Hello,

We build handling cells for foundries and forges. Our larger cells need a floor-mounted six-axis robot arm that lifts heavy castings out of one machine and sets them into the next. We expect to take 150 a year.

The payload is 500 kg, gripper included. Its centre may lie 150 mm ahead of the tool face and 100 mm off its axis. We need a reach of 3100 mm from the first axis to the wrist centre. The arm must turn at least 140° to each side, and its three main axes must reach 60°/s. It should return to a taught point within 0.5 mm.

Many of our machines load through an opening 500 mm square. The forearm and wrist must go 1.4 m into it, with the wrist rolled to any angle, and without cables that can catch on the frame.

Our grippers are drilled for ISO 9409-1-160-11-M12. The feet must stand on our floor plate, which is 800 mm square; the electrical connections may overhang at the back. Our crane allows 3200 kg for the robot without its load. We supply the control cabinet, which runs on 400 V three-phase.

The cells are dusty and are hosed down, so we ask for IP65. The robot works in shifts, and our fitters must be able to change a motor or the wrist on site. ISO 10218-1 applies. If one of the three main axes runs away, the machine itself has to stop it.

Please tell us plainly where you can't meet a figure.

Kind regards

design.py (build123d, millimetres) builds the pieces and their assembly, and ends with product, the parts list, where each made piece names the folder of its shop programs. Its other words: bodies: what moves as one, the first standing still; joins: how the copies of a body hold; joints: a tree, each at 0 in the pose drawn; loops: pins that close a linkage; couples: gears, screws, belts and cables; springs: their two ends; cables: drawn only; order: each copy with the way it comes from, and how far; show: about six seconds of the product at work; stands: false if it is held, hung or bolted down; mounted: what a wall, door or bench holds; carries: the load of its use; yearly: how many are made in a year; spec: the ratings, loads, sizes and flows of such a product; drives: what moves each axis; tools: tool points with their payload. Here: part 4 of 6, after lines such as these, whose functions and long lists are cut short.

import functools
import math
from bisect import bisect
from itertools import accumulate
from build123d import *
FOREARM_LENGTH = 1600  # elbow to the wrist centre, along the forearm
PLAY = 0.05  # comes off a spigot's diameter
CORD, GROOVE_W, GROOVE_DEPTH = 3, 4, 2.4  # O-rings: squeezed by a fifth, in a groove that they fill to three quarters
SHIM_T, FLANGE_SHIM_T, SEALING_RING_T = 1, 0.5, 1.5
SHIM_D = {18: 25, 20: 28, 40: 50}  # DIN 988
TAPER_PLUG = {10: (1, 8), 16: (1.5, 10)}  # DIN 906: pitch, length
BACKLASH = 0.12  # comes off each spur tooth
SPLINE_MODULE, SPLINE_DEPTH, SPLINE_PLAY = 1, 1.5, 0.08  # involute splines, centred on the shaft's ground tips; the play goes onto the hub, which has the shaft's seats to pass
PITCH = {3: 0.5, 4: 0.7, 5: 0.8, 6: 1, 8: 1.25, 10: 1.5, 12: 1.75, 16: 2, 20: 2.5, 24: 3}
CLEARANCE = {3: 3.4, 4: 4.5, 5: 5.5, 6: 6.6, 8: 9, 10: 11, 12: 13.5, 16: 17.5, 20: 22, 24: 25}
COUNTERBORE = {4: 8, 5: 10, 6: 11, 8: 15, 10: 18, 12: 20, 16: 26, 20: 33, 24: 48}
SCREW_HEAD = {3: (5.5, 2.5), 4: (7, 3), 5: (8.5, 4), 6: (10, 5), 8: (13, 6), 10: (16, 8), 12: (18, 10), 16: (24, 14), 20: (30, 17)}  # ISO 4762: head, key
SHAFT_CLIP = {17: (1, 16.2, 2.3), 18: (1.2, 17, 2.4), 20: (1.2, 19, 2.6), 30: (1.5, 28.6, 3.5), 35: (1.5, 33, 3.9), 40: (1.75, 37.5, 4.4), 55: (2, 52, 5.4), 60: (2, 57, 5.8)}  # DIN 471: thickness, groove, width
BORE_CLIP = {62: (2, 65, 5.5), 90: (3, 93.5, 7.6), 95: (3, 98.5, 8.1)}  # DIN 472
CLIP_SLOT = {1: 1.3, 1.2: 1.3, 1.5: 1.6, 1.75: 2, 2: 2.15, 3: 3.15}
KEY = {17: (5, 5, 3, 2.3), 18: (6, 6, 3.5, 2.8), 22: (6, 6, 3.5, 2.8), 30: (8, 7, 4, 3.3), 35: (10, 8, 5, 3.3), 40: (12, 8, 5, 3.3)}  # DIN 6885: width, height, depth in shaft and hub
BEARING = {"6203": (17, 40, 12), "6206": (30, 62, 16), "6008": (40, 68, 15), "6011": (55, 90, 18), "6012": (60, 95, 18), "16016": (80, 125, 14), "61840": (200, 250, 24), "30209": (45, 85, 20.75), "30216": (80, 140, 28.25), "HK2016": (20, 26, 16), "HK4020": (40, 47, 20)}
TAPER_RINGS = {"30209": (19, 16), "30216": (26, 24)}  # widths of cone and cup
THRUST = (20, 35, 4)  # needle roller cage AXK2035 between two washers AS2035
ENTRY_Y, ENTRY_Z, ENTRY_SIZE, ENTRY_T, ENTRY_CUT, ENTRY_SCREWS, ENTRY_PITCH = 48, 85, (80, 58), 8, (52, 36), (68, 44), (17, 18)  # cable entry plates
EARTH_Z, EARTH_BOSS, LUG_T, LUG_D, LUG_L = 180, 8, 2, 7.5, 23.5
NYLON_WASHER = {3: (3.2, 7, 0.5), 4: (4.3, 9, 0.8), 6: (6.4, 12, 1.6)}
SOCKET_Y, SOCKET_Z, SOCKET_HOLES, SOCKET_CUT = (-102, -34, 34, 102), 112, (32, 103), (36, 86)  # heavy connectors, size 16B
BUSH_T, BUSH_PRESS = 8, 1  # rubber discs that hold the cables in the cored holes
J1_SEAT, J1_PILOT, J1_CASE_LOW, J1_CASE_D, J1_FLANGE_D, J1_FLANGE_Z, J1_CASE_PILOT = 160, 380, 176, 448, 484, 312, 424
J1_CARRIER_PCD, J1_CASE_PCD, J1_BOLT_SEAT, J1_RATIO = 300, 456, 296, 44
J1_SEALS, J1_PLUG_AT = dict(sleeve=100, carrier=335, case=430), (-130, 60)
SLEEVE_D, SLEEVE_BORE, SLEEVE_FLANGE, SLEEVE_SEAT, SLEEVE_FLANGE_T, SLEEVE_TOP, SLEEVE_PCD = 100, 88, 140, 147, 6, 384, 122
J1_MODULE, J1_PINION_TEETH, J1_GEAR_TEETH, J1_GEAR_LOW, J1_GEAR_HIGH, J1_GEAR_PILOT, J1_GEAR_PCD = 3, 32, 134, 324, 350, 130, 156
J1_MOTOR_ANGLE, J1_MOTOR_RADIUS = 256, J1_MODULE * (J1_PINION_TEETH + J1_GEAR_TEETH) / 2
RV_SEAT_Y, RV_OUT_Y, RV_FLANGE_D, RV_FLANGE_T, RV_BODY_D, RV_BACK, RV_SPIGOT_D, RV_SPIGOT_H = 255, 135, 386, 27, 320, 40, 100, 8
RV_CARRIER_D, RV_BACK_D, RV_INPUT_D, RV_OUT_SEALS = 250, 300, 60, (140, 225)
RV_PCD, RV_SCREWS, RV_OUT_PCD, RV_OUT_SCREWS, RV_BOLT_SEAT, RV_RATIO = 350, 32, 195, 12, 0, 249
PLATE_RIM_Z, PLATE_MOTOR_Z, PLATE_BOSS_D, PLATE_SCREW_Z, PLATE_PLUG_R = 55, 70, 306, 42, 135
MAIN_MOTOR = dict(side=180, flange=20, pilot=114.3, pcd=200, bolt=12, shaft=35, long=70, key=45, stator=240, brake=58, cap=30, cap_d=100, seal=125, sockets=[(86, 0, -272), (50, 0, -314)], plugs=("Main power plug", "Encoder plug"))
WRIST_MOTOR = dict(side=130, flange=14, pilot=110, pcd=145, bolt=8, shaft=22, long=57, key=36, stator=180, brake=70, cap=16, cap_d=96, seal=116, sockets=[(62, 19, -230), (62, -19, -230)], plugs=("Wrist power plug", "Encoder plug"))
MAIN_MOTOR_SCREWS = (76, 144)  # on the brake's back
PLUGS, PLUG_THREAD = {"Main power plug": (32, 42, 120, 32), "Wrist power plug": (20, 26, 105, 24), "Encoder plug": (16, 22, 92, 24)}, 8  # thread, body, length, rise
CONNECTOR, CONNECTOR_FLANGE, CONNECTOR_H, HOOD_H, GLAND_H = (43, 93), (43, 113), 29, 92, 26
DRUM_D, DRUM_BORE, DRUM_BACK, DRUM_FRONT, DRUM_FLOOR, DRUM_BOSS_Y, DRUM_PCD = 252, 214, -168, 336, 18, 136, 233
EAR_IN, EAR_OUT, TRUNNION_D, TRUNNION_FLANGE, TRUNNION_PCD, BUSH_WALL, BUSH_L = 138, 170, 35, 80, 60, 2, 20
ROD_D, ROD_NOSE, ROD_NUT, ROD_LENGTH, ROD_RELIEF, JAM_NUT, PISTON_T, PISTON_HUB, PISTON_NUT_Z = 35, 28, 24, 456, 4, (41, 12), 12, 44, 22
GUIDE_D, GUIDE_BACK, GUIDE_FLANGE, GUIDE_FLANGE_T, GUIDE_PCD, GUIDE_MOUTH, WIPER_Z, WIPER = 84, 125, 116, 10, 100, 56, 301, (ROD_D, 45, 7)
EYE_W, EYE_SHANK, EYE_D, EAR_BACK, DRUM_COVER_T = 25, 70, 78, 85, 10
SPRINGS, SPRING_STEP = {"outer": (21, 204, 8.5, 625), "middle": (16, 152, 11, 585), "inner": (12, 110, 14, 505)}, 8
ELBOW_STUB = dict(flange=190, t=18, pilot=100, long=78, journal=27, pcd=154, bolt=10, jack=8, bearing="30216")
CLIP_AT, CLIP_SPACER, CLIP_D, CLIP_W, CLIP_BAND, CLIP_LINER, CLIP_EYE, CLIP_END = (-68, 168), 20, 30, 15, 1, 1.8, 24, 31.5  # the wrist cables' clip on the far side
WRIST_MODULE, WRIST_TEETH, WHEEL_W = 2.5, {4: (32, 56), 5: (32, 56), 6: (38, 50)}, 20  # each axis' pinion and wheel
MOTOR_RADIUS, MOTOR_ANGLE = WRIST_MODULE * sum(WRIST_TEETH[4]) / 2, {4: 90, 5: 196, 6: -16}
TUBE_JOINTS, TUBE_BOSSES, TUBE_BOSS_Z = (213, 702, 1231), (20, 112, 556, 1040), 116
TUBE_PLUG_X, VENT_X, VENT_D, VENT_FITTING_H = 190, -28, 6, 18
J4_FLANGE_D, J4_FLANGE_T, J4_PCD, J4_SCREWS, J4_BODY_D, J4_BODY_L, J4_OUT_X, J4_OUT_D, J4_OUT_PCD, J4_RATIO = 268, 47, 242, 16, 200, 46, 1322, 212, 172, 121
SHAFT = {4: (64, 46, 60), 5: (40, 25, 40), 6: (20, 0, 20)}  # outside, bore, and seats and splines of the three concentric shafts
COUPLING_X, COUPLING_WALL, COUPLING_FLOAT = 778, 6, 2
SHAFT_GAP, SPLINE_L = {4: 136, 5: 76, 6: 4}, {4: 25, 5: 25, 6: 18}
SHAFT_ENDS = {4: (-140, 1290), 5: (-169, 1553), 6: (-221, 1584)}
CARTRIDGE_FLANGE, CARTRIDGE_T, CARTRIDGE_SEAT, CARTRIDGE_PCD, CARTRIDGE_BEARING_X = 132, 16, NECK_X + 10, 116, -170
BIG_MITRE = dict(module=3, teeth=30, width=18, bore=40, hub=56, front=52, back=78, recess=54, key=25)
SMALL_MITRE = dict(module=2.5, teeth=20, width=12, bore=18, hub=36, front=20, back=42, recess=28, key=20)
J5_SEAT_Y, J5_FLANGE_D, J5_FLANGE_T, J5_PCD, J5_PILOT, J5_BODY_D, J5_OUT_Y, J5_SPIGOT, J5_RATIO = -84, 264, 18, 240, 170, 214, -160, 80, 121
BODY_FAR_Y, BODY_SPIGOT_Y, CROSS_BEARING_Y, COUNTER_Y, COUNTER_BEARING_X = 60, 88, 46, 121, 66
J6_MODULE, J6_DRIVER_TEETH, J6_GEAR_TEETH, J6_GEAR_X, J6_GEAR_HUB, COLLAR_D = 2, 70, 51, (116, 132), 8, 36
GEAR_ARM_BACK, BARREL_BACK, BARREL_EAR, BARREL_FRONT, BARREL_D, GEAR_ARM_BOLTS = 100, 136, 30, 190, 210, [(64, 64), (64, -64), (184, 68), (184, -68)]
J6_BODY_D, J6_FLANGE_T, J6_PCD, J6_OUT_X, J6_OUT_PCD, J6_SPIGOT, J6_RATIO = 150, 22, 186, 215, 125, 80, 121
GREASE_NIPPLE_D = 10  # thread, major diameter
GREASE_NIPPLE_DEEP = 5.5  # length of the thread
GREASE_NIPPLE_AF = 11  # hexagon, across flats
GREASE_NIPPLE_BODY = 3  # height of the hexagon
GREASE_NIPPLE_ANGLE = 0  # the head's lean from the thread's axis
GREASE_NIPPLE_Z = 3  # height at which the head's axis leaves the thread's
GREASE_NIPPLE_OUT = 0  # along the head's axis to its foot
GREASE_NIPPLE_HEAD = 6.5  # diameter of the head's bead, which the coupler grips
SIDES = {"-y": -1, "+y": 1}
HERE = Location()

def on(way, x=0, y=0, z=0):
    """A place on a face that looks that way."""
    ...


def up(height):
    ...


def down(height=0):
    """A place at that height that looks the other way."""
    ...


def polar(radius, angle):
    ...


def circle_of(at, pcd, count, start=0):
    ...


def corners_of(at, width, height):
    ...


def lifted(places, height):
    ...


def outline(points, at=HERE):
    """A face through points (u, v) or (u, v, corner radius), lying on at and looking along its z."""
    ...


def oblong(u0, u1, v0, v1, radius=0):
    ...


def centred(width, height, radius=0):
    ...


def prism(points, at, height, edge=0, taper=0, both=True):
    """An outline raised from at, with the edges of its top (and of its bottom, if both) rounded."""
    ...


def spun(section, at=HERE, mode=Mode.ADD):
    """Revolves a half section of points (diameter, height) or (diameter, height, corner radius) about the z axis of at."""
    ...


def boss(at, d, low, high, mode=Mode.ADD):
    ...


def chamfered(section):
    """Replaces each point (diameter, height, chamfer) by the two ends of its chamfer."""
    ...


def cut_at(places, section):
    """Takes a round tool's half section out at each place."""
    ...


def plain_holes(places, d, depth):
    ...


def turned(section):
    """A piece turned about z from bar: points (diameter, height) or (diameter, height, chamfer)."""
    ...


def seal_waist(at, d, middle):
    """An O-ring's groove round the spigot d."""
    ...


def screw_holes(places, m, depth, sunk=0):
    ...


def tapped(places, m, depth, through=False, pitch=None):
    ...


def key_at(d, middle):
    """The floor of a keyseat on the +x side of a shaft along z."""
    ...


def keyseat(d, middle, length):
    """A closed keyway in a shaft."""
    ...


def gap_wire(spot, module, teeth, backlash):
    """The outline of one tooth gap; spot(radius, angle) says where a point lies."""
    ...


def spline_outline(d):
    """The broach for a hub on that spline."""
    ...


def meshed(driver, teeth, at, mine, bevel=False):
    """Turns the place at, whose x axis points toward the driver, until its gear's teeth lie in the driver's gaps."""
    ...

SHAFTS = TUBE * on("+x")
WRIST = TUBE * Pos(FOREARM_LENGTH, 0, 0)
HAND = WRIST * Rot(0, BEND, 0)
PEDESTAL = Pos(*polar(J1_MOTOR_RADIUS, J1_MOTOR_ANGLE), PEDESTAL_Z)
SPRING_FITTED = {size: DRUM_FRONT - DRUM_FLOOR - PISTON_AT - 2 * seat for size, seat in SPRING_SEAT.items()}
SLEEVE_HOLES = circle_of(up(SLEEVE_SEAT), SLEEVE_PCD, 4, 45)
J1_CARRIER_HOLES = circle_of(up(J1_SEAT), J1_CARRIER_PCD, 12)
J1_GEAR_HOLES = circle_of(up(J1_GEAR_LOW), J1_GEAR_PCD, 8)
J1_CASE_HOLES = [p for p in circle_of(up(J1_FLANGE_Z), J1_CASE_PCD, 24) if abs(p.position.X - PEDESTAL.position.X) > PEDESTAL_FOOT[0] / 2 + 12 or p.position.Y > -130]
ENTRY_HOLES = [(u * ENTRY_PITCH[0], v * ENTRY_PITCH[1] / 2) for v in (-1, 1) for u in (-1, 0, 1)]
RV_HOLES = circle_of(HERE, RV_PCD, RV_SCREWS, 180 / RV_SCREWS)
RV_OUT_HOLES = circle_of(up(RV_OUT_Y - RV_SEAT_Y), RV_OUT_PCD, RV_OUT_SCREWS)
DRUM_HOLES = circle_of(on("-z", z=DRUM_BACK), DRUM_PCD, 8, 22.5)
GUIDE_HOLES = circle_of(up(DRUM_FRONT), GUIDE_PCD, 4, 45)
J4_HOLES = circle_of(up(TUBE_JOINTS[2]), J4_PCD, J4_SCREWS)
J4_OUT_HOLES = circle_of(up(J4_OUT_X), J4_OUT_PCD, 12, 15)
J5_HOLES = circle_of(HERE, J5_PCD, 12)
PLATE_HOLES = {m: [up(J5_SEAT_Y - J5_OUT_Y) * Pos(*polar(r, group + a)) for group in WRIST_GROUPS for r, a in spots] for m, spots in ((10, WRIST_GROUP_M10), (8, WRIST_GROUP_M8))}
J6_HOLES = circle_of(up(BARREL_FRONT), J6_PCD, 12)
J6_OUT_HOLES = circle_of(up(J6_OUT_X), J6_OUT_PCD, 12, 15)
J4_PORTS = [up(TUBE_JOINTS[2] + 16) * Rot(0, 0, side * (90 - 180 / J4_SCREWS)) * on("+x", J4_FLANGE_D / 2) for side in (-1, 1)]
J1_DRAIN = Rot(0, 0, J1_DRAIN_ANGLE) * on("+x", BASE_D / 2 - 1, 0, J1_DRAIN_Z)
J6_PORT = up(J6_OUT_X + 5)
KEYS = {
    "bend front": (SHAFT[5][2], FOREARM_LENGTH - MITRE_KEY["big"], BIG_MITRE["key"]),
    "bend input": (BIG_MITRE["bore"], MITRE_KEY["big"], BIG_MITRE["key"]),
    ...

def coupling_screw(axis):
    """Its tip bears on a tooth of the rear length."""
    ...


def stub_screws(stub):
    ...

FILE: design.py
def make_rod_guide():
    """Its two bushes carry the rod and the piston, and its outside steadies the inner spring."""
    seat, bore, front, pilot, mouth = ROD_D + 2 * BUSH_WALL, ROD_D + 1, DRUM_FRONT + GUIDE_FLANGE_T, DRUM_FRONT - DRUM_FLOOR - 3 * SPRING_STEP, WIPER_Z + WIPER[2]
    with BuildPart() as guide:
        turned([(seat, GUIDE_BACK, 0.5), (GUIDE_D - 2, GUIDE_BACK, 5), (GUIDE_D - 2, pilot - 4), (GUIDE_D - PLAY, pilot), (GUIDE_D - PLAY, DRUM_FRONT), (GUIDE_FLANGE, DRUM_FRONT, 0.5), (GUIDE_FLANGE, front, 1), (GUIDE_MOUTH, front, 1), (GUIDE_MOUTH, mouth),
                (WIPER[1], mouth, 0.5), (WIPER[1], WIPER_Z), (seat, WIPER_Z, 0.5), (seat, WIPER_Z - BUSH_L - 1), (bore, WIPER_Z - BUSH_L - 1), (bore, GUIDE_BACK + BUSH_L + 1), (seat, GUIDE_BACK + BUSH_L + 1)])
        screw_holes(lifted(GUIDE_HOLES, GUIDE_FLANGE_T - 6.5), 6, GUIDE_FLANGE_T - 6.5, 6.5)
    return guide.part


def balancer_spring(size):
    (wire, outside, _, _), length = SPRINGS[size], SPRING_FITTED[size]
    with BuildPart() as spring:
        spun([(outside - 2 * wire, 0), (outside, 0), (outside, length), (outside - 2 * wire, length)])
    return spring.part


def make_outer_spring():
    return balancer_spring("outer")


def make_middle_spring():
    return balancer_spring("middle")


def make_inner_spring():
    return balancer_spring("inner")


def make_drum_cover():
    """Off the robot the piston rests on it; a screw in its plug's thread jacks the rod out to meet the eye pin."""
    pilot = DRUM_BORE + 4 - 4 * PLAY
    with BuildPart() as cover:
        turned([(0, -4), (pilot, -4, 1), (pilot, 0), (DRUM_D, 0, 0.5), (DRUM_D, DRUM_COVER_T, 2), (0, DRUM_COVER_T)])
        screw_holes(circle_of(up(DRUM_COVER_T - 6.5), DRUM_PCD, len(DRUM_HOLES), 22.5), 6, DRUM_COVER_T - 6.5, 6.5)
        tapped([up(DRUM_COVER_T)], 12, DRUM_COVER_T + 4, through=True, pitch=1.5)
    return cover.part


# ---------------------------------------------------------------- Bought: motors and their plugs
def female(places, m, depth, pitch=None):
    """The tapped holes of a bought unit, for the product."""
    return [{"male": False, "d": m, "pitch": pitch or PITCH[m], "from": list(p.position), "to": list((p * up(-depth)).position)} for p in places]


def male(m, pitch, length):
    return [{"male": True, "d": m, "pitch": pitch, "from": [0, 0, 0], "to": [0, 0, -length]}]


def bolt_holes(places, m, depth, sunk=0):
    cut_at(places, [(0, -depth), (CLEARANCE[m], -depth), (CLEARANCE[m], 0), *([(COUNTERBORE[m], 0), (COUNTERBORE[m], sunk), (0, sunk)] if sunk else [(0, 0)])])


def hexagon(at, flats, height, mode=Mode.ADD):
    extrude(outline([polar(flats / math.sqrt(3), 60 * k) for k in range(6)], at), amount=height, mode=mode)


def fitted_key(d, middle, length):
    """The key that a bought shaft comes with."""
    width, height, _, _ = KEY[d]
    extrude(outline(centred(length, width, width / 2 - 0.001), key_at(d, middle)), amount=height)


def motor_sockets(motor):
    return [on("+x", *spot) for spot in motor["sockets"]]


def motor_frame(motor, side, low, high):
    """A length of the motor's frame, whose corners leave room for the flange screws: cut flat on the large motor, fluted on the small one."""
    add(prism(centred(side, side, 5), up(low), high - low))
    free = motor["pcd"] / 2 - SCREW_HEAD[motor["bolt"]][0] / 2 - 1.5
    for turn in range(45, 360, 90):
        cut = oblong(free, side, -50, 50) if motor is MAIN_MOTOR else oblong(free, side, -17, 17, 14)
        add(prism(cut, Rot(0, 0, turn) * up(low), high - low), mode=Mode.SUBTRACT)


def cut_sockets(motor):
    for socket, plug in zip(motor_sockets(motor), motor["plugs"]):
        plain_holes([socket], PLUGS[plug][0], PLUG_THREAD + 3)


def motor_stator(motor):
    """The mounting face is z = 0, and the shaft points to +z."""
    gap, shaft = 0.55 * motor["side"] + 1, motor["shaft"] + 0.4
    with BuildPart() as stator:
        motor_frame(motor, motor["side"] - 2, -motor["stator"], -motor["flange"])
        add(prism(centred(motor["side"], motor["side"], 12), up(-motor["flange"]), motor["flange"]))
        spun(chamfered([(0, 0), (motor["pilot"] - PLAY, 0), (motor["pilot"] - PLAY, 4, 0.5), (0, 4)]))
        spun([(0, 5), (shaft, 5), (shaft, -39), (gap, -39), (gap, 19 - motor["stator"]), (shaft, 19 - motor["stator"]), (shaft, -motor["stator"]), (0, -motor["stator"])], mode=Mode.SUBTRACT)
        bolt_holes(circle_of(HERE, motor["pcd"], 4, 45), motor["bolt"], motor["flange"])
    return stator.part


def motor_rotor(motor):
    core, shaft, back = 0.55 * motor["side"], motor["shaft"], -motor["stator"] - motor["brake"]
    disc = -motor["stator"] - 14
    with BuildPart() as rotor:
        spun(chamfered([(0, back - 8), (10, back - 8), (10, back + 1), (shaft, back + 1), (shaft, disc - 5), (core - 6, disc - 5), (core - 6, disc), (shaft, disc), (shaft, 20 - motor["stator"]), (core, 20 - motor["stator"]), (core, -40), (shaft, -40),
                        (shaft, motor["long"], 1), (0, motor["long"])]))
        fitted_key(shaft, motor["long"] - 3 - motor["key"] / 2, motor["key"])
    return rotor.part


def motor_brake(motor):
    top, low, room, shaft = -motor["stator"], -motor["stator"] - motor["brake"], 0.55 * motor["side"] - 4, motor["shaft"] + 1
    with BuildPart() as brake:
        motor_frame(motor, 2 * motor["sockets"][0][0], low, top)
        spun([(0, low), (shaft, low), (shaft, top - 19.3), (room, top - 19.3), (room, top - 13.7), (shaft, top - 13.7), (shaft, top), (0, top)], mode=Mode.SUBTRACT)
        cut_sockets(motor)
        if motor is MAIN_MOTOR:
            add([cap_screw(5, 10).moved(at) for at in corners_of(down(low), *MAIN_MOTOR_SCREWS)])
    return brake.part


def motor_encoder(motor):
    top, flats = -motor["stator"] - motor["brake"], motor["cap_d"]
    with BuildPart() as encoder:
        add(prism([(*polar(flats / 2 / math.cos(math.pi / 8), 22.5 + 45 * k), 6) for k in range(8)], down(top), motor["cap"], 2, 0, False))
        plain_holes([up(top)], 10.5, 9)
        cut_sockets(motor)
    return encoder.part


def angled_plug(thread, body, length, rise):
    """Its coupling nut stands on z = 0, and the cable leaves toward +x."""
    with BuildPart() as plug:
        spun(chamfered([(0, -PLUG_THREAD), (thread, -PLUG_THREAD, 0.5), (thread, 0), (body, 0), (body, 9), (body - 4, 9), (body - 4, rise), (0, rise)]))
        spun(chamfered([(0, -body / 2), (body, -body / 2, 4), (body, 0.55 * length), (body - 3, 0.55 * length), (body - 3, 0.7 * length), (body, 0.7 * length), (body, length, 3), (0, length)]), on("+x", z=rise))
    return plug.part


def connector_socket():
    """The bulkhead housing of a heavy connector, size 16B, with its insert and its two locking levers."""
    with BuildPart() as socket:
        add(prism(centred(*CONNECTOR_FLANGE, 4), HERE, 4))
        add(prism(centred(*CONNECTOR, 5), HERE, CONNECTOR_H))
        add(prism(centred(SOCKET_CUT[0] - 2, SOCKET_CUT[1] - 4, 3), down(), 16))
        for side in (-1, 1):
            for end in (-1, 1):
                add(prism([(end * 22, 8, 3), (end * 38, 8, 3), (end * 44, CONNECTOR_H + 22, 3), (end * 30, CONNECTOR_H + 22, 3)], on("+x", side * (CONNECTOR[0] / 2 + 1.4) - 1.5), 3))
        bolt_holes(corners_of(up(4), *SOCKET_HOLES), 4, 4)
    return socket.part


def connector_hood():
    top = CONNECTOR_H + HOOD_H
    with BuildPart() as hood:
        width, height = CONNECTOR[0] - 0.4, CONNECTOR[1] / 2
        add(prism([(-height, CONNECTOR_H), (height, CONNECTOR_H), (height, top - 34, 12), (26, top, 8), (-26, top, 8), (-height, top - 34, 12)], on("+x", -width / 2), width, 4))
        hexagon(up(top), 36, 8)
        spun([(0, top), (34, top), (34, top + GLAND_H, 6), (0, top + GLAND_H)])
    return hood.part

def cable_entry(cables):
    """A split frame with six rubber inserts, which seal and grip the cables."""
    with BuildPart() as entry:
        add(prism(centred(*ENTRY_SIZE, 6), HERE, ENTRY_T))
        bolt_holes(corners_of(up(ENTRY_T), *ENTRY_SCREWS), 5, ENTRY_T)
        for (u, v), d in zip(ENTRY_HOLES, cables):
            plain_holes([Pos(u, v, ENTRY_T)], d, ENTRY_T)
    return entry.part


def earth_lug():
    """The palm lies on z = 0, and the wire leaves toward +x."""
    with BuildPart() as lug:
        add(prism(oblong(-6.5, 13, -6.5, 6.5, 6), HERE, LUG_T))
        boss(on("+x", z=LUG_D / 2), LUG_D, 9, LUG_L)
        plain_holes([on("+x", LUG_L, 0, LUG_D / 2)], 5.5, 11)
        plain_holes([up(LUG_T)], 8.4, LUG_T)
    return lug.part


CLIP_AXIS = on("+y", -CLIP_EYE, -CLIP_W / 2, CLIP_D / 2 + CLIP_LINER + CLIP_BAND)


def cable_clip_band():
    """A P-clip drawn shut; its screw stands on the origin."""
    with BuildPart() as band:
        boss(CLIP_AXIS, CLIP_D + 2 * (CLIP_LINER + CLIP_BAND), 0, CLIP_W)
        add(prism(oblong(-CLIP_EYE, CLIP_END - CLIP_EYE, -CLIP_W / 2, CLIP_W / 2), HERE, 2 * CLIP_BAND))
        boss(CLIP_AXIS, CLIP_D + 2 * CLIP_LINER, 0, CLIP_W, Mode.SUBTRACT)
        plain_holes([up(2 * CLIP_BAND)], 6.4, 2 * CLIP_BAND)
    return band.part


def cable_clip_liner():
    with BuildPart() as liner:
        spun([(CLIP_D, 0), (CLIP_D + 2 * CLIP_LINER, 0), (CLIP_D + 2 * CLIP_LINER, CLIP_W), (CLIP_D, CLIP_W)], CLIP_AXIS)
    return liner.part


# ---------------------------------------------------------------- Bought: RV reducers, each as case, carrier and input
CASE_SEAL, SEAM = 6, 1.5  # from a case's flange to the O-ring on its spigot; the groove where two of its rings meet


def seams(d, *heights):
    for z in heights:
        spun([(d - 2 * SEAM, z), (d + 2 * SEAM, z - 2 * SEAM), (d + 2 * SEAM, z + 2 * SEAM)], mode=Mode.SUBTRACT)


def turret_reducer_case():
    bore, flange = J1_PILOT + 0.5, J1_FLANGE_Z - 38
    with BuildPart() as case:
        spun(chamfered([(bore, J1_CASE_LOW), (J1_CASE_D, J1_CASE_LOW, 3), (J1_CASE_D, flange), (J1_FLANGE_D, flange, 3), (J1_FLANGE_D, J1_FLANGE_Z, 1), (J1_CASE_PILOT - PLAY, J1_FLANGE_Z), (J1_CASE_PILOT - PLAY, J1_FLANGE_Z + 7, 1), (bore, J1_FLANGE_Z + 7),
                        (bore, flange + 0.25), (bore + 24, flange + 0.25), (bore + 24, J1_CASE_LOW + 24.75), (bore, J1_CASE_LOW + 24.75)]))
        plain_holes(J1_CASE_HOLES, 12, 34)
        seams(J1_CASE_D, J1_CASE_LOW + 25, J1_CASE_LOW + 60)
    return case.part


def turret_reducer_carrier():
    rim, low, high, bore = J1_PILOT - PLAY, J1_CASE_LOW + 25, J1_FLANGE_Z - 38, J1_GEAR_PILOT + 0.5
    with BuildPart() as carrier:
        spun(chamfered([(bore, J1_SEAT), (rim, J1_SEAT, 1), (rim, low), (rim + 24, low), (rim + 24, high), (rim, high), (rim, J1_FLANGE_Z), (J1_GEAR_PCD + 26, J1_FLANGE_Z), (J1_GEAR_PCD + 26, J1_GEAR_LOW - 20.25), *reducer_bore(J1_GEAR_PILOT, J1_SEAT, J1_GEAR_LOW - 20.25, low, high, 0.25)[:0:-1]]))
        bolt_holes(lifted(J1_CARRIER_HOLES, J1_BOLT_SEAT - J1_SEAT), 16, J1_BOLT_SEAT - J1_SEAT, J1_FLANGE_Z - J1_BOLT_SEAT)
    return carrier.part


def turret_reducer_input():
    bore, tube, flange = SLEEVE_D + 6, J1_GEAR_PILOT - PLAY, J1_GEAR_PCD + 22
    with BuildPart() as sun:
        spun(chamfered([(bore, J1_SEAT + 6), *reducer_bore(J1_GEAR_PILOT, J1_SEAT + 6, J1_GEAR_LOW - 20, J1_CASE_LOW + 25, J1_FLANGE_Z - 38), (flange, J1_GEAR_LOW - 20), (flange, J1_GEAR_LOW), (tube, J1_GEAR_LOW), (tube, J1_GEAR_LOW + 6, 0.5), (bore, J1_GEAR_LOW + 6)]))
        plain_holes(J1_GEAR_HOLES, 8, 17)
    return sun.part


def reducer_bore(d, low, high, rim_low, rim_high, gap=0.0):
    """Where one part turns in another, from low to high; a rim stands for the bearings between them."""
    return [(d + 2 * gap, low), (d + 2 * gap, rim_low - gap), (d + 16 + 2 * gap, rim_low - gap), (d + 16 + 2 * gap, rim_high + gap), (d + 2 * gap, rim_high + gap), (d + 2 * gap, high)]


def shoulder_reducer_case():
    front, body, back = RV_OUT_Y - RV_SEAT_Y + 8, RV_BODY_D - PLAY, RV_BACK_D - PLAY
    with BuildPart() as case:
        spun(chamfered([(body, front, 3), (body, 0), (RV_FLANGE_D, 0, 1), (RV_FLANGE_D, RV_FLANGE_T, 1), (back, RV_FLANGE_T), (back, RV_BACK, 1), *reducer_bore(RV_CARRIER_D, front, RV_BACK, front + 22, 10, 0.25)[::-1]]))
        seal_waist(HERE, RV_BACK_D, RV_FLANGE_T + CASE_SEAL)
        bolt_holes(lifted(RV_HOLES, RV_FLANGE_T), 12, RV_FLANGE_T)
    return case.part


def shoulder_reducer_carrier():
    face, back, spigot_d = RV_OUT_Y - RV_SEAT_Y, RV_FLANGE_T + 3, RV_SPIGOT_D - PLAY
    with BuildPart() as carrier:
        spun(chamfered([(0, face - RV_SPIGOT_H), (spigot_d, face - RV_SPIGOT_H, 1), (spigot_d, face), *reducer_bore(RV_CARRIER_D, face, back, face + 30, 10), *reducer_bore(RV_INPUT_D, face + 29.75, back, -60, -20, 0.25)[::-1], (0, face + 29.75)]))
        bolt_holes(lifted(RV_OUT_HOLES, RV_BOLT_SEAT - face), 20, RV_BOLT_SEAT - face, back - RV_BOLT_SEAT)
    return carrier.part


def keyed_bore(d, low, high):
    width, _, _, depth = KEY[d]
    boss(HERE, d, low, high, Mode.SUBTRACT)
    extrude(outline(oblong(0, d / 2 + depth, -width / 2, width / 2), up(low)), amount=high - low, mode=Mode.SUBTRACT)


def shoulder_reducer_input():
    low, top = RV_OUT_Y - RV_SEAT_Y + 30, PLATE_MOTOR_Z - 14
    with BuildPart() as gear:
        spun([(0, low), *reducer_bore(RV_INPUT_D, low, top, -60, -20), (0, top)])
        keyed_bore(MAIN_MOTOR["shaft"], PLATE_MOTOR_Z - MAIN_MOTOR["long"] - 3, top)
    return gear.part


def roll_reducer_case():
    seat, body = TUBE_JOINTS[2], J4_BODY_D - PLAY
    back, face, front = seat - J4_BODY_L, seat + J4_FLANGE_T, J4_OUT_X - 26
    with BuildPart() as case:
        spun(chamfered([(body, back, 2), (body, seat), (J4_FLANGE_D, seat, 1), (J4_FLANGE_D, face, 2), (J4_OUT_D + 3, face), (J4_OUT_D + 3, front, 1), *reducer_bore(150, back, front, back + 16, face, 0.25)[::-1]]))
        seal_waist(HERE, J4_BODY_D, seat - CASE_SEAL)
        bolt_holes(lifted(J4_HOLES, J4_FLANGE_T - 12), 10, J4_FLANGE_T - 12, 12)
        seams(J4_FLANGE_D, seat + 28)
        plain_holes(J4_PORTS, 10, 11)
        plain_holes(J4_PORTS, 6, J4_FLANGE_D / 2 - 80)
    return case.part


def roll_reducer_carrier():
    back, face, pilot = TUBE_JOINTS[2] - J4_BODY_L, TUBE_JOINTS[2] + J4_FLANGE_T, J4_OUT_X - 7
    with BuildPart() as carrier:
        spun(chamfered([*reducer_bore(150, back, J4_OUT_X - 25, back + 16, face), (J4_OUT_D, J4_OUT_X - 25), (J4_OUT_D, J4_OUT_X, 1), (CARTRIDGE_FLANGE, J4_OUT_X, 1), (CARTRIDGE_FLANGE, pilot), *reducer_bore(SHAFT[4][2] + 20, back, pilot, back + 16, face, 0.25)[::-1]]))
        plain_holes(J4_OUT_HOLES, 12, 24)
    return carrier.part


def roll_reducer_input():
    back, front = TUBE_JOINTS[2] - J4_BODY_L, SHAFT_ENDS[4][1]
    with BuildPart() as sleeve:
        spun([(0, back), *reducer_bore(SHAFT[4][2] + 20, back, front, back + 16, TUBE_JOINTS[2] + J4_FLANGE_T), (0, front)])
        boss(HERE, SHAFT[4][2] + SPLINE_PLAY, back, front - SPLINE_L[4] + 1, Mode.SUBTRACT)
        extrude(outline(spline_outline(SHAFT[4][2]), up(front)), amount=1 - SPLINE_L[4], mode=Mode.SUBTRACT)
    return sleeve.part


def bend_reducer_case():
    front, pilot = J5_SEAT_Y - J5_OUT_Y - 3, J5_PILOT - PLAY
    with BuildPart() as case:
        spun(chamfered([(BIG_MITRE["hub"] + 0.5, -4), (BIG_MITRE["hub"] + 8, -4), (BIG_MITRE["hub"] + 8, -12), (pilot, -12, 1), (pilot, 0), (J5_FLANGE_D, 0, 1), (J5_FLANGE_D, J5_FLANGE_T, 1.5), (J5_BODY_D, J5_FLANGE_T), (J5_BODY_D, front, 2), *reducer_bore(180, 7.75, front, 20, front - 14, 0.25)[::-1], (BIG_MITRE["hub"] + 0.5, 7.75)]))
        seal_waist(HERE, J5_PILOT, -CASE_SEAL)
        bolt_holes(lifted(J5_HOLES, J5_FLANGE_T), 10, J5_FLANGE_T)
        plain_holes(circle_of(up(8), 88, 2), 8, 20)  # grease ways to the mitre gears
    return case.part


def bend_reducer_carrier():
    face, bore = J5_SEAT_Y - J5_OUT_Y, BIG_MITRE["hub"] + 0.5
    with BuildPart() as carrier:
        spun(chamfered([(bore, 8), *reducer_bore(180, 8, face, 20, face - 17), (J5_SPIGOT - PLAY, face), (J5_SPIGOT - PLAY, face + 4, 0.5), (0, face + 4), (0, 55.25), *reducer_bore(BIG_MITRE["hub"], 8, 55.25, 20, 45, 0.25)[:0:-1]]))
        plain_holes([up(face + 4)], 8, face + 4 - 55)  # the grease port
        for m, places in PLATE_HOLES.items():
            plain_holes(places, m, 2 * m + 2)
    return carrier.part


def bend_reducer_input():
    """z = 0 is the wrist centre."""
    seat, front, collar, (thick, root, _) = BIG_MITRE["bore"], BIG_MITRE["front"], BIG_MITRE["back"] + SHIM_T, SHAFT_CLIP[BIG_MITRE["bore"]]
    with BuildPart() as shaft:
        spun(chamfered([(0, front - 6), (seat, front - 6, 0.8), (seat, front - CLIP_SLOT[thick]), (root, front - CLIP_SLOT[thick]), (root, front), (seat, front), (seat, collar), *reducer_bore(BIG_MITRE["hub"], collar, 55 - J5_SEAT_Y, 20 - J5_SEAT_Y, 45 - J5_SEAT_Y), (0, 55 - J5_SEAT_Y)]))
        keyseat(*KEYS["bend input"])
    return shaft.part


def twist_reducer_case():
    back, front, body = BARREL_BACK + 8, BARREL_FRONT + J6_FLANGE_T, J6_BODY_D - PLAY
    with BuildPart() as case:
        spun(chamfered([(COLLAR_D + 0.5, back), (body, back, 1.5), (body, BARREL_FRONT), (BARREL_D, BARREL_FRONT, 0.5), (BARREL_D, front, 1), (144.5, front), (144.5, BARREL_FRONT + 1.75), *reducer_bore(110, back + 7.75, BARREL_FRONT + 1.75, back + 14, BARREL_FRONT - 8, 0.25)[::-1], (COLLAR_D + 0.5, back + 7.75)]))
        seal_waist(HERE, J6_BODY_D, BARREL_FRONT - CASE_SEAL)
        bolt_holes(lifted(J6_HOLES, J6_FLANGE_T - 8), 8, J6_FLANGE_T - 8, 8)
        plain_holes(circle_of(up(back + 8), 80, 2, 90), 8, 8)  # grease ways to the spur gears
    return case.part


def twist_reducer_carrier():
    back, spigot_d = BARREL_BACK + 16, J6_SPIGOT - PLAY
    with BuildPart() as carrier:
        spun(chamfered([(COLLAR_D + 0.5, back), *reducer_bore(110, back, BARREL_FRONT + 2, back + 6, BARREL_FRONT - 8), (144, BARREL_FRONT + 2), (144, J6_OUT_X), (spigot_d, J6_OUT_X), (spigot_d, J6_OUT_X + 5, 0.5), (0, J6_OUT_X + 5), (0, BARREL_FRONT + 0.25), *reducer_bore(COLLAR_D, back, BARREL_FRONT + 0.25, back + 6, BARREL_FRONT - 8, 0.25)[:0:-1]]))
        plain_holes(J6_OUT_HOLES, 10, 20)
        plain_holes([J6_PORT], 10, 11)
        plain_holes([J6_PORT], 6, J6_OUT_X + 5 - BARREL_FRONT)
    return carrier.part


def twist_reducer_input():
    seat, clip, collar = BEARING["6206"][0], J6_GEAR_X[0], J6_GEAR_X[1] + J6_GEAR_HUB
    thick, root, _ = SHAFT_CLIP[seat]
    with BuildPart() as shaft:
        spun(chamfered([(0, clip - 5), (seat, clip - 5, 0.5), (seat, clip - CLIP_SLOT[thick]), (root, clip - CLIP_SLOT[thick]), (root, clip), (seat, clip), (seat, collar), *reducer_bore(COLLAR_D, collar, BARREL_FRONT, BARREL_BACK + 22, BARREL_FRONT - 8), (0, BARREL_FRONT)]))
        fitted_key(seat, (clip + collar) / 2, 20)
    return shaft.part


# ---------------------------------------------------------------- Bought: gears, bearings, seals and fasteners
def mitre_gear(gear):
    """A straight mitre gear with its apex at the origin and a tooth toward +x."""
    module, teeth, half = gear["module"], gear["teeth"], math.sqrt(0.5)
    pitch = module * teeth / 2
    toe = 1 - gear["width"] * half / pitch
    cone = lambda out, scale=1: (2 * scale * (pitch + out * half), scale * (pitch - out * half))
    spot = lambda r, a, scale: Vector(pitch + (polar(r, a)[0] - pitch / half) * half, polar(r, a)[1], pitch - (polar(r, a)[0] - pitch / half) * half) * scale
    gap = Solid.make_loft([gap_wire(functools.partial(spot, scale=scale), module, teeth / half, 3 * BACKLASH) for scale in (toe - 0.03, 1.03)], ruled=True)
    inner, web = cone(-1.7 * module, toe), max(pitch + 2.6 * module * half, gear["front"] + 6)
    heel = cone((pitch - web) / half)
    with BuildPart() as mitre:
        spun([(gear["bore"], gear["front"]), (gear["recess"], gear["front"]), (gear["recess"], inner[1]), inner, cone(module, toe), cone(module), heel, (gear["hub"], heel[1]), (gear["hub"], gear["back"]), (gear["bore"], gear["back"])])
        keyed_bore(gear["bore"], gear["front"], gear["back"])
        add([gap.moved(Rot(0, 0, (k + 0.5) * 360 / teeth)) for k in range(teeth)], mode=Mode.SUBTRACT)
    return mitre.part


def ring(section):
    with BuildPart() as piece:
        spun(chamfered(section))
    return piece.part


def inner_ring(size):
    """Stands on z = 0; a taper roller bearing's cone, with its rollers, has its back at the top."""
    bore, outside, width = BEARING[size]
    span = outside - bore
    if size in TAPER_RINGS:
        low = width - TAPER_RINGS[size][0]
        return ring([(bore, low), (outside - 0.42 * span + 0.5 * low - 0.1, low), (outside - 0.42 * span + 0.5 * (width - 3) - 0.1, width - 3), (bore + 0.45 * span, width - 3), (bore + 0.45 * span, width), (bore, width, 1)])
    if size.startswith("HK"):
        return ring([(bore, 1.1), (outside - 2.1, 1.1), (outside - 2.1, width - 1.1), (bore, width - 1.1)])
    land, track = bore + 0.3 * span, bore + 0.2 * span
    return ring([(bore, 0, 0.3), (land, 0), (land, 0.25 * width), (track, 0.35 * width), (track, 0.65 * width), (land, 0.75 * width), (land, width), (bore, width, 0.3)])


def outer_ring(size):
    """A ball bearing's carries the balls and seals."""
    bore, outside, width = BEARING[size]
    span = outside - bore
    if size in TAPER_RINGS:
        cup = TAPER_RINGS[size][1]
        return ring([(outside - 0.42 * span, 0), (outside, 0, 1), (outside, cup), (outside - 0.42 * span + 0.5 * cup, cup)])
    if size.startswith("HK"):
        return ring([(bore + 1, 0), (outside, 0, 0.4), (outside, width, 0.4), (bore + 1, width), (bore + 1, width - 1), (outside - 2, width - 1), (outside - 2, 1), (bore + 1, 1)])
    race, lip, balls = outside - 0.3 * span, bore + 0.3 * span + 0.1, bore + 0.2 * span + 0.1
    return ring([(race, 0), (outside, 0, 0.3), (outside, width, 0.3), (race, width), (race, width - 0.6), (lip, width - 0.6), (lip, 0.75 * width), (balls, 0.65 * width), (balls, 0.35 * width), (lip, 0.25 * width), (lip, 0.6), (race, 0.6)])


def thrust_washer(bore, outside, width):
    """The washer of a needle thrust bearing that lies on z = 0."""
    return washer(bore + PLAY, outside, width / 4)


def thrust_cage(bore, outside, width):
    """Its cage, with the other washer."""
    return ring([(bore + PLAY, width / 4 + 0.05), (outside, width / 4 + 0.05), (outside, width), (bore + PLAY, width)])


def lip_seal(bore, outside, width):
    """The air side lies on z = 0."""
    return ring([(outside, 0, 0.5), (outside, width, 0.5), (outside - 5, width), (outside - 5, 0.28 * width), (bore + 0.6 * width, 0.28 * width), (bore + 0.6 * width, 0.95 * width), (bore + 0.45 * width, 0.95 * width), (bore, 0.74 * width), (bore, 0.7 * width), (bore + 0.42 * width, 0)])


def o_ring(bore):
    with BuildPart() as seal:
        Torus((bore + CORD) / 2, CORD / 2)
    return seal.part


def washer(bore, outside, thickness):
    """Also a shim, a sealing ring or a spacer."""
    return ring([(bore, 0), (outside, 0), (outside, thickness), (bore, thickness)])


def wrapped_bush(bore, outside, length):
    return ring([(bore, 0), (outside, 0, 0.4), (outside, length, 0.4), (bore, length)])


def circlip(d, inside=False):
    """Widest at its back, it tapers toward its gap."""
    thick, root, wide = (BORE_CLIP if inside else SHAFT_CLIP)[d]
    way = -1 if inside else 1
    with BuildPart() as clip:
        rims = [(HERE, root), (Pos(0, way * 0.15 * wide), root + way * 1.7 * wide)][::-way]
        for (at, across), mode in zip(rims, (Mode.ADD, Mode.SUBTRACT)):
            boss(at, across, 0, thick, mode)
        extrude(outline(oblong(-d / 14, d / 14, -d, 0)), amount=thick, mode=Mode.SUBTRACT)
    return clip.part


def parallel_key(width, height, length):
    return prism(centred(length, width, width / 2 - 0.001), HERE, height)


def cap_screw(m, length):
    head, key = SCREW_HEAD[m]
    with BuildPart() as screw:
        spun(chamfered([(0, -length), (m, -length, min(m / 10, 0.6)), (m, 0), (head, 0), (head, m, m / 10), (0, m)]))
        hexagon(down(m), key, 0.55 * m, Mode.SUBTRACT)
    return screw.part


def set_screw(m, length):
    with BuildPart() as screw:
        spun(chamfered([(0, -length), (m, -length, 0.6), (m, 0), (0, 0)]))
        hexagon(down(), m / 2, m / 2, Mode.SUBTRACT)
    return screw.part


def nut(m, flats, height):
    """Also a standoff."""
    with BuildPart() as piece:
        hexagon(HERE, flats, height)
        plain_holes([up(height)], m, height)
    return piece.part


def lock_nut():
    with BuildPart() as piece:
        add(nut(ROD_NUT, 36, 21.5))
        spun(chamfered([(ROD_NUT, 21.5), (33.8, 21.5), (33.8, 28.7, 2.5), (ROD_NUT, 28.7)]))
    return piece.part


def dowel(d, length):
    return ring([(0, 0), (d, 0, d / 10), (d, length, d / 10), (0, length)])


def screw_plug(m):
    with BuildPart() as plug:
        spun(chamfered([(0, -12), (m, -12, 0.6), (m, 0), (m + 5, 0), (m + 5, 3, 0.5), (0, 3)]))
        hexagon(down(3), m / 2, 7, Mode.SUBTRACT)
    return plug.part


def taper_plug(m):
    """Flush with z = 0; its taper is left out."""
    pitch, length = TAPER_PLUG[m]
    with BuildPart() as plug:
        spun(chamfered([(0, -length), (m, -length, 0.6 * pitch), (m, 0, 0.6 * pitch), (0, 0)]))
        hexagon(down(), m / 2, length / 2, Mode.SUBTRACT)
    return plug.part


def make_grease_nipple_nipple():
    lean = math.radians(GREASE_NIPPLE_ANGLE)
    along = (math.sin(lean), 0, math.cos(lean))
    with BuildPart() as nipple:
        Cylinder(GREASE_NIPPLE_D / 2, GREASE_NIPPLE_DEEP, align=(Align.CENTER, Align.CENTER, Align.MAX))
        chamfer(nipple.edges().group_by(Axis.Z)[0], 0.6)
        with BuildSketch():
            RegularPolygon(GREASE_NIPPLE_AF / 2, 6, major_radius=False, rotation=30)  # a flat faces +x
        extrude(amount=GREASE_NIPPLE_BODY)
        with BuildSketch(Plane(origin=(0, 0, GREASE_NIPPLE_Z), x_dir=(along[2], 0, -along[0]), z_dir=(0, -1, 0))):  # half the head
            f = GREASE_NIPPLE_OUT
            Polygon((0, 0), (3, 0), (3, f), (2.45, f + 1.4), (2.45, f + 2.8), (GREASE_NIPPLE_HEAD / 2, f + 3.8), (GREASE_NIPPLE_HEAD / 2, f + 4.9), (1.6, f + 7.5), (0, f + 7.5), align=None)
        revolve(axis=Axis((0, 0, GREASE_NIPPLE_Z), along))
        with Locations(Plane(origin=(0, 0, GREASE_NIPPLE_Z), x_dir=(along[2], 0, -along[0]), z_dir=along).offset(GREASE_NIPPLE_OUT + 7.5)):
            Cylinder(1, 1, mode=Mode.SUBTRACT)
            with Locations((0, 0, -0.9)):
                Sphere(0.9)  # the ball that closes it
        with Locations((0, 0, -GREASE_NIPPLE_DEEP)):
            Cylinder(1.25, GREASE_NIPPLE_DEEP + GREASE_NIPPLE_Z, align=(Align.CENTER, Align.CENTER, Align.MIN), mode=Mode.SUBTRACT)
    return nipple.part


def breather():
    with BuildPart() as plug:
        spun(chamfered([(4, -10), (12, -10, 0.6), (12, 16), (22, 16), (22, 28, 3), (0, 28), (0, 22), (4, 22)]))
        hexagon(HERE, 17, 7)
        plain_holes([up(7)], 4, 7)
    return plug.part


def buffer(d, height, m):
    return ring([(0, -1.5 * m), (m, -1.5 * m, 0.6), (m, 0), (d, 0), (d, height, 2), (0, height)])


def vent_fitting():
    """A straight push-in fitting."""
    with BuildPart() as fitting:
        spun(chamfered([(0, -8), (10, -8, 0.6), (10, 0), (11, 0), (11, VENT_FITTING_H, 1), (0, VENT_FITTING_H)]))
        hexagon(HERE, 13, 6)
        plain_holes([up(VENT_FITTING_H)], 4, VENT_FITTING_H + 8)
    return fitting.part


def rod_end_body():
    """The ball's centre is the origin, its bore runs along x, and the shank points to -z."""
    with BuildPart() as body:
        spun(chamfered([(0, -10.5), (EYE_D, -10.5, 1.5), (EYE_D, 10.5, 1.5), (0, 10.5)]), on("+x"))
        spun([(0, -EYE_SHANK), (40, -EYE_SHANK), (40, -40), (18, -28), (0, -28)])
        Sphere(23.55, mode=Mode.SUBTRACT)
        plain_holes([down(-EYE_SHANK)], ROD_NOSE, 30)
    return body.part


def rod_end_ball():
    with BuildPart() as ball:
        Sphere(23.5)
        boss(on("+x"), EYE_D, -EYE_W / 2, EYE_W / 2, Mode.INTERSECT)
        boss(on("+x"), TRUNNION_D, -EYE_W, EYE_W, Mode.SUBTRACT)
    return ball.part


# ---------------------------------------------------------------- Where each copy goes, in the order of assembly
# Screws are of class 12.9 and go in with thread locker. The joints that are not round (gear case, barrel, connector box) are laid in liquid flange sealant; neither is drawn
# Bushes, seals, soft dowels and keys are drawn to their nominal sizes; their press lies in their makers' tolerances
PIECES, PLACES, BODIES, JOINS = {}, {}, {"base": []}, []
FACING = Plane((0, 0, 0), (0, -1, 0), (0, 0, -1)).location  # a motor on a seat: shaft inward, sockets toward -y
FLIP = Rot(180, 0, 0)
OPEN_BEARINGS = (*TAPER_RINGS, "16016")  # these run behind a shaft seal


def place(name, body, places):
    """Records copies of a piece on a body, and gives their names."""
    known, places = PLACES.setdefault(name, []), places if isinstance(places, list) else [places]
    names = [f"{name}-{len(known) + k + 1}" for k in range(len(places))]
    known += places
    BODIES.setdefault(body, []).extend(names)
    return names


def last(name):
    return f"{name}-{len(PLACES[name])}"


def way(at, length=1):
    return [round(length * v, 6) for v in Plane(at).z_dir]


def point(at):
    return [round(v, 4) for v in at.position]


def step(names, at, travel):
    """The copies come in against the z axis of at."""
    return {"put": names, "from": way(at), "travel": travel}


def put(name, body, at, travel, way_in=None):
    return step(place(name, body, at), way_in or (at[0] if isinstance(at, list) else at), travel)


def first(name, body, at):
    return {"put": place(name, body, at)}


def group(name, steps, at, travel):
    return [{"group": name, "steps": steps}, step([f"@{name}"], at, travel)]


def pressed(names, host, how="press"):
    JOINS.extend([name, host, how] for name in names)
    return names


def bought(name, sold_as, grams=None, material="steel", finish="bright steel", **more):
    PIECES[name] = {"bought": sold_as, **({"grams": round(grams, 1), "material": material, "finish": finish} if grams else {}), **more}
    return name


def screws(m, length, body, places, travel=None):
    return put(bought(f"Cap screw M{m}x{length}", f"ISO4762 M{m}x{length}", finish="blackened steel"), body, places, travel or length + m)


def screws_singly(m, length, body, places, travel=None):
    """Screws that are brought in from the side, one by one."""
    return [screws(m, length, body, [at], travel) for at in places]


def dowels(d, length, body, places, host, hardened=False):
    sold_as = (f"hardened dowel pin {d} m6 x {length}, steel, ISO 8734", 0.0062 * d * d * length, "hardened steel, 60 HRC", "ground steel") if hardened else (f"ISO2338 {d}x{length}",)
    name = bought(f"Dowel {d}x{length}", *sold_as)
    return step(pressed(place(name, body, lifted(places, -length / 2)), host), places[0], length)


def bearing(size, at, housing, shaft, way_in, travel, tight_in=None, tight_on=None):
    """Both rings, on the bodies housing and shaft; tight_in and tight_on name the copies that they are pressed to."""
    bore, outside, width = BEARING[size]
    kind = "single-row tapered roller bearing" if size in TAPER_RINGS else "needle roller bearing" if size.startswith("HK") else "deep groove ball bearing"
    grams, names = 0.004 * (outside**2 - bore**2) * width, []
    share = 0.62 if size in TAPER_RINGS else 0.3
    for part, mass, body, host in (("outer", (1 - share) * grams, housing, tight_in), ("inner", share * grams, shaft, tight_on)):
        name = bought(f"Bearing {size} {part} ring", f"{kind} {size}{'' if size in OPEN_BEARINGS else '-2RS, sealed'}, {bore} x {outside} x {width}", mass, "bearing steel 100Cr6", "ground steel")
        names += pressed(place(name, body, at), host) if host else place(name, body, at)
    return step(names, way_in, travel)


def thrust_bearing(at, travel):
    """It stands on the end at of a length of the bend shaft, and turns with the twist shaft."""
    sold_as = "needle roller thrust bearing AXK2035 with two washers AS2035, {} x {} x {}".format(*THRUST)
    parts = (("Thrust washer", 5, "J5 shaft"), ("Thrust cage", 11, "J6 shaft"))
    return step([place(bought(name, sold_as, grams, "bearing steel 100Cr6", "ground steel"), body, at)[0] for name, grams, body in parts], at, travel)


def shim(d, body, at, travel):
    """Behind a mitre gear; the fitter picks the thickness that gives its mesh the right backlash."""
    return put(bought(f"Shim ring {d}", f"shim ring {d} x {SHIM_D[d]} x {SHIM_T}, steel, DIN 988", 0.0062 * (SHIM_D[d] ** 2 - d**2), "steel strip, cold rolled"), body, at, travel)


def seal(bore, outside, width, body, at, host, way_in):
    name = bought(f"Shaft seal {bore}x{outside}", f"rotary shaft seal {bore} x {outside} x {width}, type A, fkm", 0.0017 * (outside**2 - bore**2) * width, "rubber FKM", "black rubber")
    return step(pressed(place(name, body, at), host), way_in, 3 * width)


def ring_seal(bore, body, at, travel):
    return put(bought(f"O-ring {bore}x{CORD}", f"ORING {bore}x{CORD}"), body, at, travel)


def waist_seal(d, body, at, travel):
    """An O-ring, stretched a little, in a groove round the spigot d."""
    return ring_seal(d - 5, body, at, travel)


def face_seal(bore, body, at):
    """An O-ring in a groove of the face at."""
    return ring_seal(bore, body, at * up(CORD / 2 - GROOVE_DEPTH), 30 if bore in J1_SEALS.values() else 8)


def sealed_screws(m, length, places, body="base"):
    """Screws through a cover, each on a sealing washer."""
    washers = put(bought(f"Nylon washer M{m}", f"NYLON M{m}"), body, places, 6)
    return [washers, screws(m, length, body, lifted(places, NYLON_WASHER[m][2]))]


def buffers(name, sizes, body, places):
    d, height, m = sizes
    name = bought(name, f"polyurethane buffer {d} x {height}, stud M{m} x {1.5 * m:g}", 0.0019 * d * d * height, "rubber", "black rubber", threads=male(m, PITCH[m], 1.5 * m))
    return [put(name, body, at, 2 * m) for at in places]


def cable_clip(body, at, screw=12):
    sold_as = f"rubber-lined cable clamp DIN 3016, {CLIP_D} x {CLIP_W}, long leg, for M6"
    names = place(bought("Cable clip band", sold_as, 16.6, "zinc steel", "zinc steel"), body, at) + place(bought("Cable clip liner", sold_as, 4.1, "rubber", "black rubber"), body, at)
    return [step(names, at, 20), screws(6, screw, body, at * up(2 * CLIP_BAND))]


def earth_point(at):
    lug = bought("Earth lug", "bare ring terminal 16 mm2, M8", 4.5, "copper, tinned", "tin")
    return [put(lug, "base", at, 20), screws(8, 12, "base", at * up(LUG_T))]


def cable_bushes(name, body, host, places):
    return [step(pressed(place(name, body, at * up(-BUSH_T / 2)), host), at, 40) for at in places]


def clip(d, body, at, host, travel, inside=False):
    """A circlip that stands on at, and comes from that side."""
    thick, root, wide = (BORE_CLIP if inside else SHAFT_CLIP)[d]
    kind, norm = ("Bore", 472) if inside else ("Shaft", 471)
    name = bought(f"{kind} circlip {d}", f"{kind.lower()} circlip DIN {norm} {d} x {thick}, groove {root} x {CLIP_SLOT[thick]}", 0.02 * d * wide * thick, "spring steel", "blackened spring steel", flexible=thick < 3)
    return step(pressed(place(name, body, at), host, "snap"), at, travel)


def key(seat, body, shaft, host, travel=12):
    d, middle, length = KEYS[seat]
    width, height, _, _ = KEY[d]
    name = bought(f"Key {width}x{height}x{length}", f"parallel key DIN6885 A {width} x {height} x {length}, steel C45", 0.0073 * width * height * length, "steel C45")
    return step(pressed(place(name, body, shaft * key_at(d, middle)), host), shaft * key_at(d, middle), travel)


def grease_plug(m, body, at, name=None):
    """A screw plug, or the breather that is named, on its copper ring."""
    copper = bought(f"Sealing ring M{m}", f"flat sealing ring DIN 7603 {m} x {m + 4} x {SEALING_RING_T}, copper, for M{m}", 0.09 * m, "copper, annealed", "copper")
    name = name or bought(f"Screw plug M{m}", f"screw plug DIN908 M{m}x1.5, steel, hexagon socket {m // 2}", 0.087 * m * m, finish="zinc steel", threads=male(m, 1.5, 12))
    return [put(copper, body, at, 10), put(name, body, at * up(SEALING_RING_T), 30)]


def taper_plugs(body, places, m=10):
    pitch, length = TAPER_PLUG[m]
    name = bought(f"Taper plug M{m}", f"taper screw plug DIN906 M{m}x{pitch}, steel, hexagon socket {m // 2}", 0.0049 * m * m * length, "mild steel S235", "zinc steel", threads=male(m, pitch, length))
    return [put(name, body, at, 15) for at in places]


def pivot_greasers(body, frame, ports):
    """A nipple and a plug in turn."""
    name = bought("Grease nipple", "grease nipple M10x1, DIN 71412 A, straight", 6.1, "zinc steel", "zinc steel", threads=male(GREASE_NIPPLE_D, 1, GREASE_NIPPLE_DEEP))
    return [put(name, body, frame * at, 15) for at in ports[::2]] + taper_plugs(body, [frame * at for at in ports[1::2]])


def mitre(size, body, at, way_in, travel):
    gear = BIG_MITRE if size == "Large" else SMALL_MITRE
    sold_as = f"straight mitre gear, module {gear['module']}, {gear['teeth']} teeth, face {gear['width']}, hardened, bore {gear['bore']} with keyway {KEY[gear['bore']][0]}"
    return put(bought(f"{size} mitre gear", sold_as, 650 if size == "Large" else 180, "case-hardening steel 16MnCr5"), body, at, travel, way_in)

# name, catalogue, grams of case, carrier and input, and the tapped holes of each
REDUCERS = {
    "Turret": (f"hollow cycloidal RV reducer, flange {J1_FLANGE_D}, {J1_RATIO}:1, 4900 N m, main bearing 34 kN m, sealed", (45000, 108000, 7000), (female(J1_CASE_HOLES, 12, 34), [], female(J1_GEAR_HOLES, 8, 17))),
    "Shoulder": (f"cycloidal RV reducer, flange {RV_FLANGE_D}, {RV_RATIO}:1, 9000 N m, sealed", (37000, 52000, 2600), ([], [], [])),
    "Roll": (f"hollow cycloidal RV reducer, flange {J4_FLANGE_D}, {J4_RATIO}:1, 2600 N m, sealed", (18000, 18000, 1700), (female(J4_PORTS, 10, 11, 1), female(J4_OUT_HOLES, 12, 24), [])),
    "Bend": (f"cycloidal RV reducer, flange {J5_FLANGE_D}, {J5_RATIO}:1, 2600 N m, sealed", (10000, 13800, 1600), ([], [t for m, places in PLATE_HOLES.items() for t in female(places, m, 2 * m + 2)], [])),
    "Twist": (f"cycloidal RV reducer, flange {BARREL_D}, {J6_RATIO}:1, 1250 N m, sealed", (5800, 6100, 550), ([], female(J6_OUT_HOLES, 10, 20) + female([J6_PORT], 10, 11, 1), [])),
}


def reducer(size, bodies, places):
    """Case, carrier and input, each on its body and at its place."""
    sold_as, grams, threads = REDUCERS[size]
    parts = zip(("case", "carrier", "input"), grams, threads, bodies, places)
    return [place(bought(f"{size} reducer {part}", sold_as, mass, "bearing steel", **({"threads": holes} if holes else {})), body, at)[0] for part, mass, holes, body, at in parts]


MOTORS = {
    "Main": (MAIN_MOTOR, "AC servo motor 7.5 kW, 400 V, 48 N m at 1500 rpm, 3000 rpm at most, 180 flange, with oil seal, 24 V brake, absolute encoder and thermal protector", (27000, 11000, 6500, 900)),
    "Wrist": (WRIST_MOTOR, "AC servo motor 3.8 kW, 400 V, 15 N m at 2500 rpm, 3000 rpm at most, 130 flange, with oil seal, 24 V brake, absolute encoder and thermal protector", (10500, 4000, 3500, 500)),
}
PLUGS_SOLD_AS = {"Main power plug": "angled M40 servo power plug, 8 poles, keyed, 630 V 70 A", "Wrist power plug": "angled M23 servo power plug, 8 poles, keyed, 630 V 30 A", "Encoder plug": "angled M17 encoder plug, 12 poles, keyed"}
LEADS = {}  # for each axis, where the cables leave its two plugs


def motor(size, axis, body, at, rotor_at):
    sizes, sold_as, grams = MOTORS[size]
    holes = [female([socket], PLUGS[plug][0], PLUG_THREAD + 3, 1.5) for socket, plug in zip(motor_sockets(sizes), sizes["plugs"])]
    threads = {"brake": holes[0], "encoder": holes[1]} if size == "Main" else {"brake": holes[0] + holes[1]}
    names = []
    for part, mass in zip(("stator", "rotor", "brake", "encoder"), grams):
        name = bought(f"{size} motor {part}", sold_as, mass, finish="bright steel" if part == "rotor" else "#33363b paint", **({"threads": threads[part]} if part in threads else {}))
        names += place(name, *((f"J{axis} rotor", rotor_at) if part == "rotor" else (body, at)))
    return names


def motor_fixing(size, axis, body, at, encoder_turn):
    """Four screws, and the two plugs."""
    sizes = MOTORS[size][0]
    steps = [screws(sizes["bolt"], 35 if size == "Main" else 30, body, circle_of(at * down(-sizes["flange"]), sizes["pcd"], 4, 45))]
    for socket, turn, name in zip(motor_sockets(sizes), (90, encoder_turn), sizes["plugs"]):
        thread, d, length, rise = PLUGS[name]
        steps.append(put(bought(name, PLUGS_SOLD_AS[name], 0.0026 * d * d * length, "zinc", "chrome", threads=male(thread, 1.5, PLUG_THREAD)), body, at * socket * Rot(0, 0, turn), 20))
        LEADS.setdefault(axis, []).append(at * socket * Rot(0, 0, turn) * on("+x", length, 0, rise))
    return steps


def pivot_bearings(stub, seats, housing, pin, host):
    """A taper roller bearing and a seal in each side of an eye."""
    size, steps = stub["bearing"], []
    _, cup, stack = BEARING[size]
    width = 12 if stub is ELBOW_STUB else 10
    for seat in seats:
        steps.append(bearing(size, seat * up(-stub["long"] - stack), housing, pin, seat, 60, tight_in=host))
        steps.append(seal(stub["pilot"], cup, width, housing, seat * down(1 + width - stub["long"]), host, seat))
    return steps


def pivot_stubs(stub, seats, body, fork):
    (name, length), travel, steps = ("Elbow", 25) if stub is ELBOW_STUB else ("Link", 20), stub["long"] + stub["journal"] + 5, []
    for seat in seats:
        unit = [{"put": pressed(place(f"{name} stub", body, seat), fork)}, put(f"{name} shim", body, seat, travel, seat * FLIP)]
        steps += [*group(last(f"{name} stub").lower(), unit, seat, travel), screws(stub["bolt"], length, body, [seat * p for p in stub_screws(stub)])]
    return steps


def fit_coupling(name, axis):
    body, at = f"J{axis} shaft", WRIST_SHAFT[axis]
    return [put(f"{name} coupling", body, at, 130), put(bought(f"Set screw M5x{COUPLING_WALL}", f"ISO4026 M5x{COUPLING_WALL}"), body, at * coupling_screw(axis), 12)]


# ---- Frames of the turning parts, with their teeth in mesh
J1_PINION = meshed(HERE, J1_GEAR_TEETH, PEDESTAL * Rot(0, 0, J1_MOTOR_ANGLE + 180), J1_PINION_TEETH)
WRIST_SHAFT = {4: SHAFTS, 5: SHAFTS * Rot(0, 0, 180), 6: SHAFTS}
WRIST_PINION = {axis: meshed(WRIST_SHAFT[axis], WRIST_TEETH[axis][1], SHAFTS * Pos(*polar(MOTOR_RADIUS, angle)) * Rot(0, 0, angle + 180), WRIST_TEETH[axis][0]) for axis, angle in MOTOR_ANGLE.items()}
SHAFT_MITRE = {axis: WRIST_SHAFT[axis] * down(FOREARM_LENGTH) for axis in (5, 6)}
BEND_INPUT = meshed(SHAFT_MITRE[5], BIG_MITRE["teeth"], WRIST * on("-y") * Rot(0, 0, 180), BIG_MITRE["teeth"], True)
CROSS_SHAFT = meshed(SHAFT_MITRE[6], SMALL_MITRE["teeth"], WRIST * on("+y") * Rot(0, 0, 180), SMALL_MITRE["teeth"], True)
OUTER_MITRE = CROSS_SHAFT * down(COUNTER_Y)
COUNTERSHAFT = meshed(OUTER_MITRE, SMALL_MITRE["teeth"], HAND * on("+x", y=COUNTER_Y) * Rot(0, 0, 180), SMALL_MITRE["teeth"], True)
TWIST_INPUT = meshed(COUNTERSHAFT, J6_DRIVER_TEETH, HAND * on("+x"), J6_GEAR_TEETH)
TOOL = HAND * on("+x")
SHOULDER_BODIES = {2: "lower arm", 3: "crank"}
AXIS_Y = {side: on(name) for name, side in SIDES.items()}


def fit_base():
    return [
        first("Base", "base", HERE),
        face_seal(J1_SEALS["sleeve"], "base", up(SLEEVE_SEAT)),
        face_seal(J1_SEALS["carrier"], "base", up(J1_SEAT)),
        put("Cable sleeve", "base", HERE, 40),
        screws(6, 16, "base", lifted(SLEEVE_HOLES, SLEEVE_FLANGE_T)),
        step(pressed(place("Cable liner", "base", HERE), "Cable sleeve-1"), HERE, 260),
        *taper_plugs("base", [J1_DRAIN], 16),
        step(reducer("Turret", ("turret", "base", "J1 gear"), [HERE] * 3), HERE, 260),
        screws(16, 160, "base", lifted(J1_CARRIER_HOLES, J1_BOLT_SEAT - J1_SEAT), 190),
        put("Centre gear", "J1 gear", up(J1_GEAR_LOW), 80),
        screws(8, 25, "J1 gear", lifted(J1_GEAR_HOLES, J1_GEAR_HIGH - J1_GEAR_LOW - 9), 45),
    ]
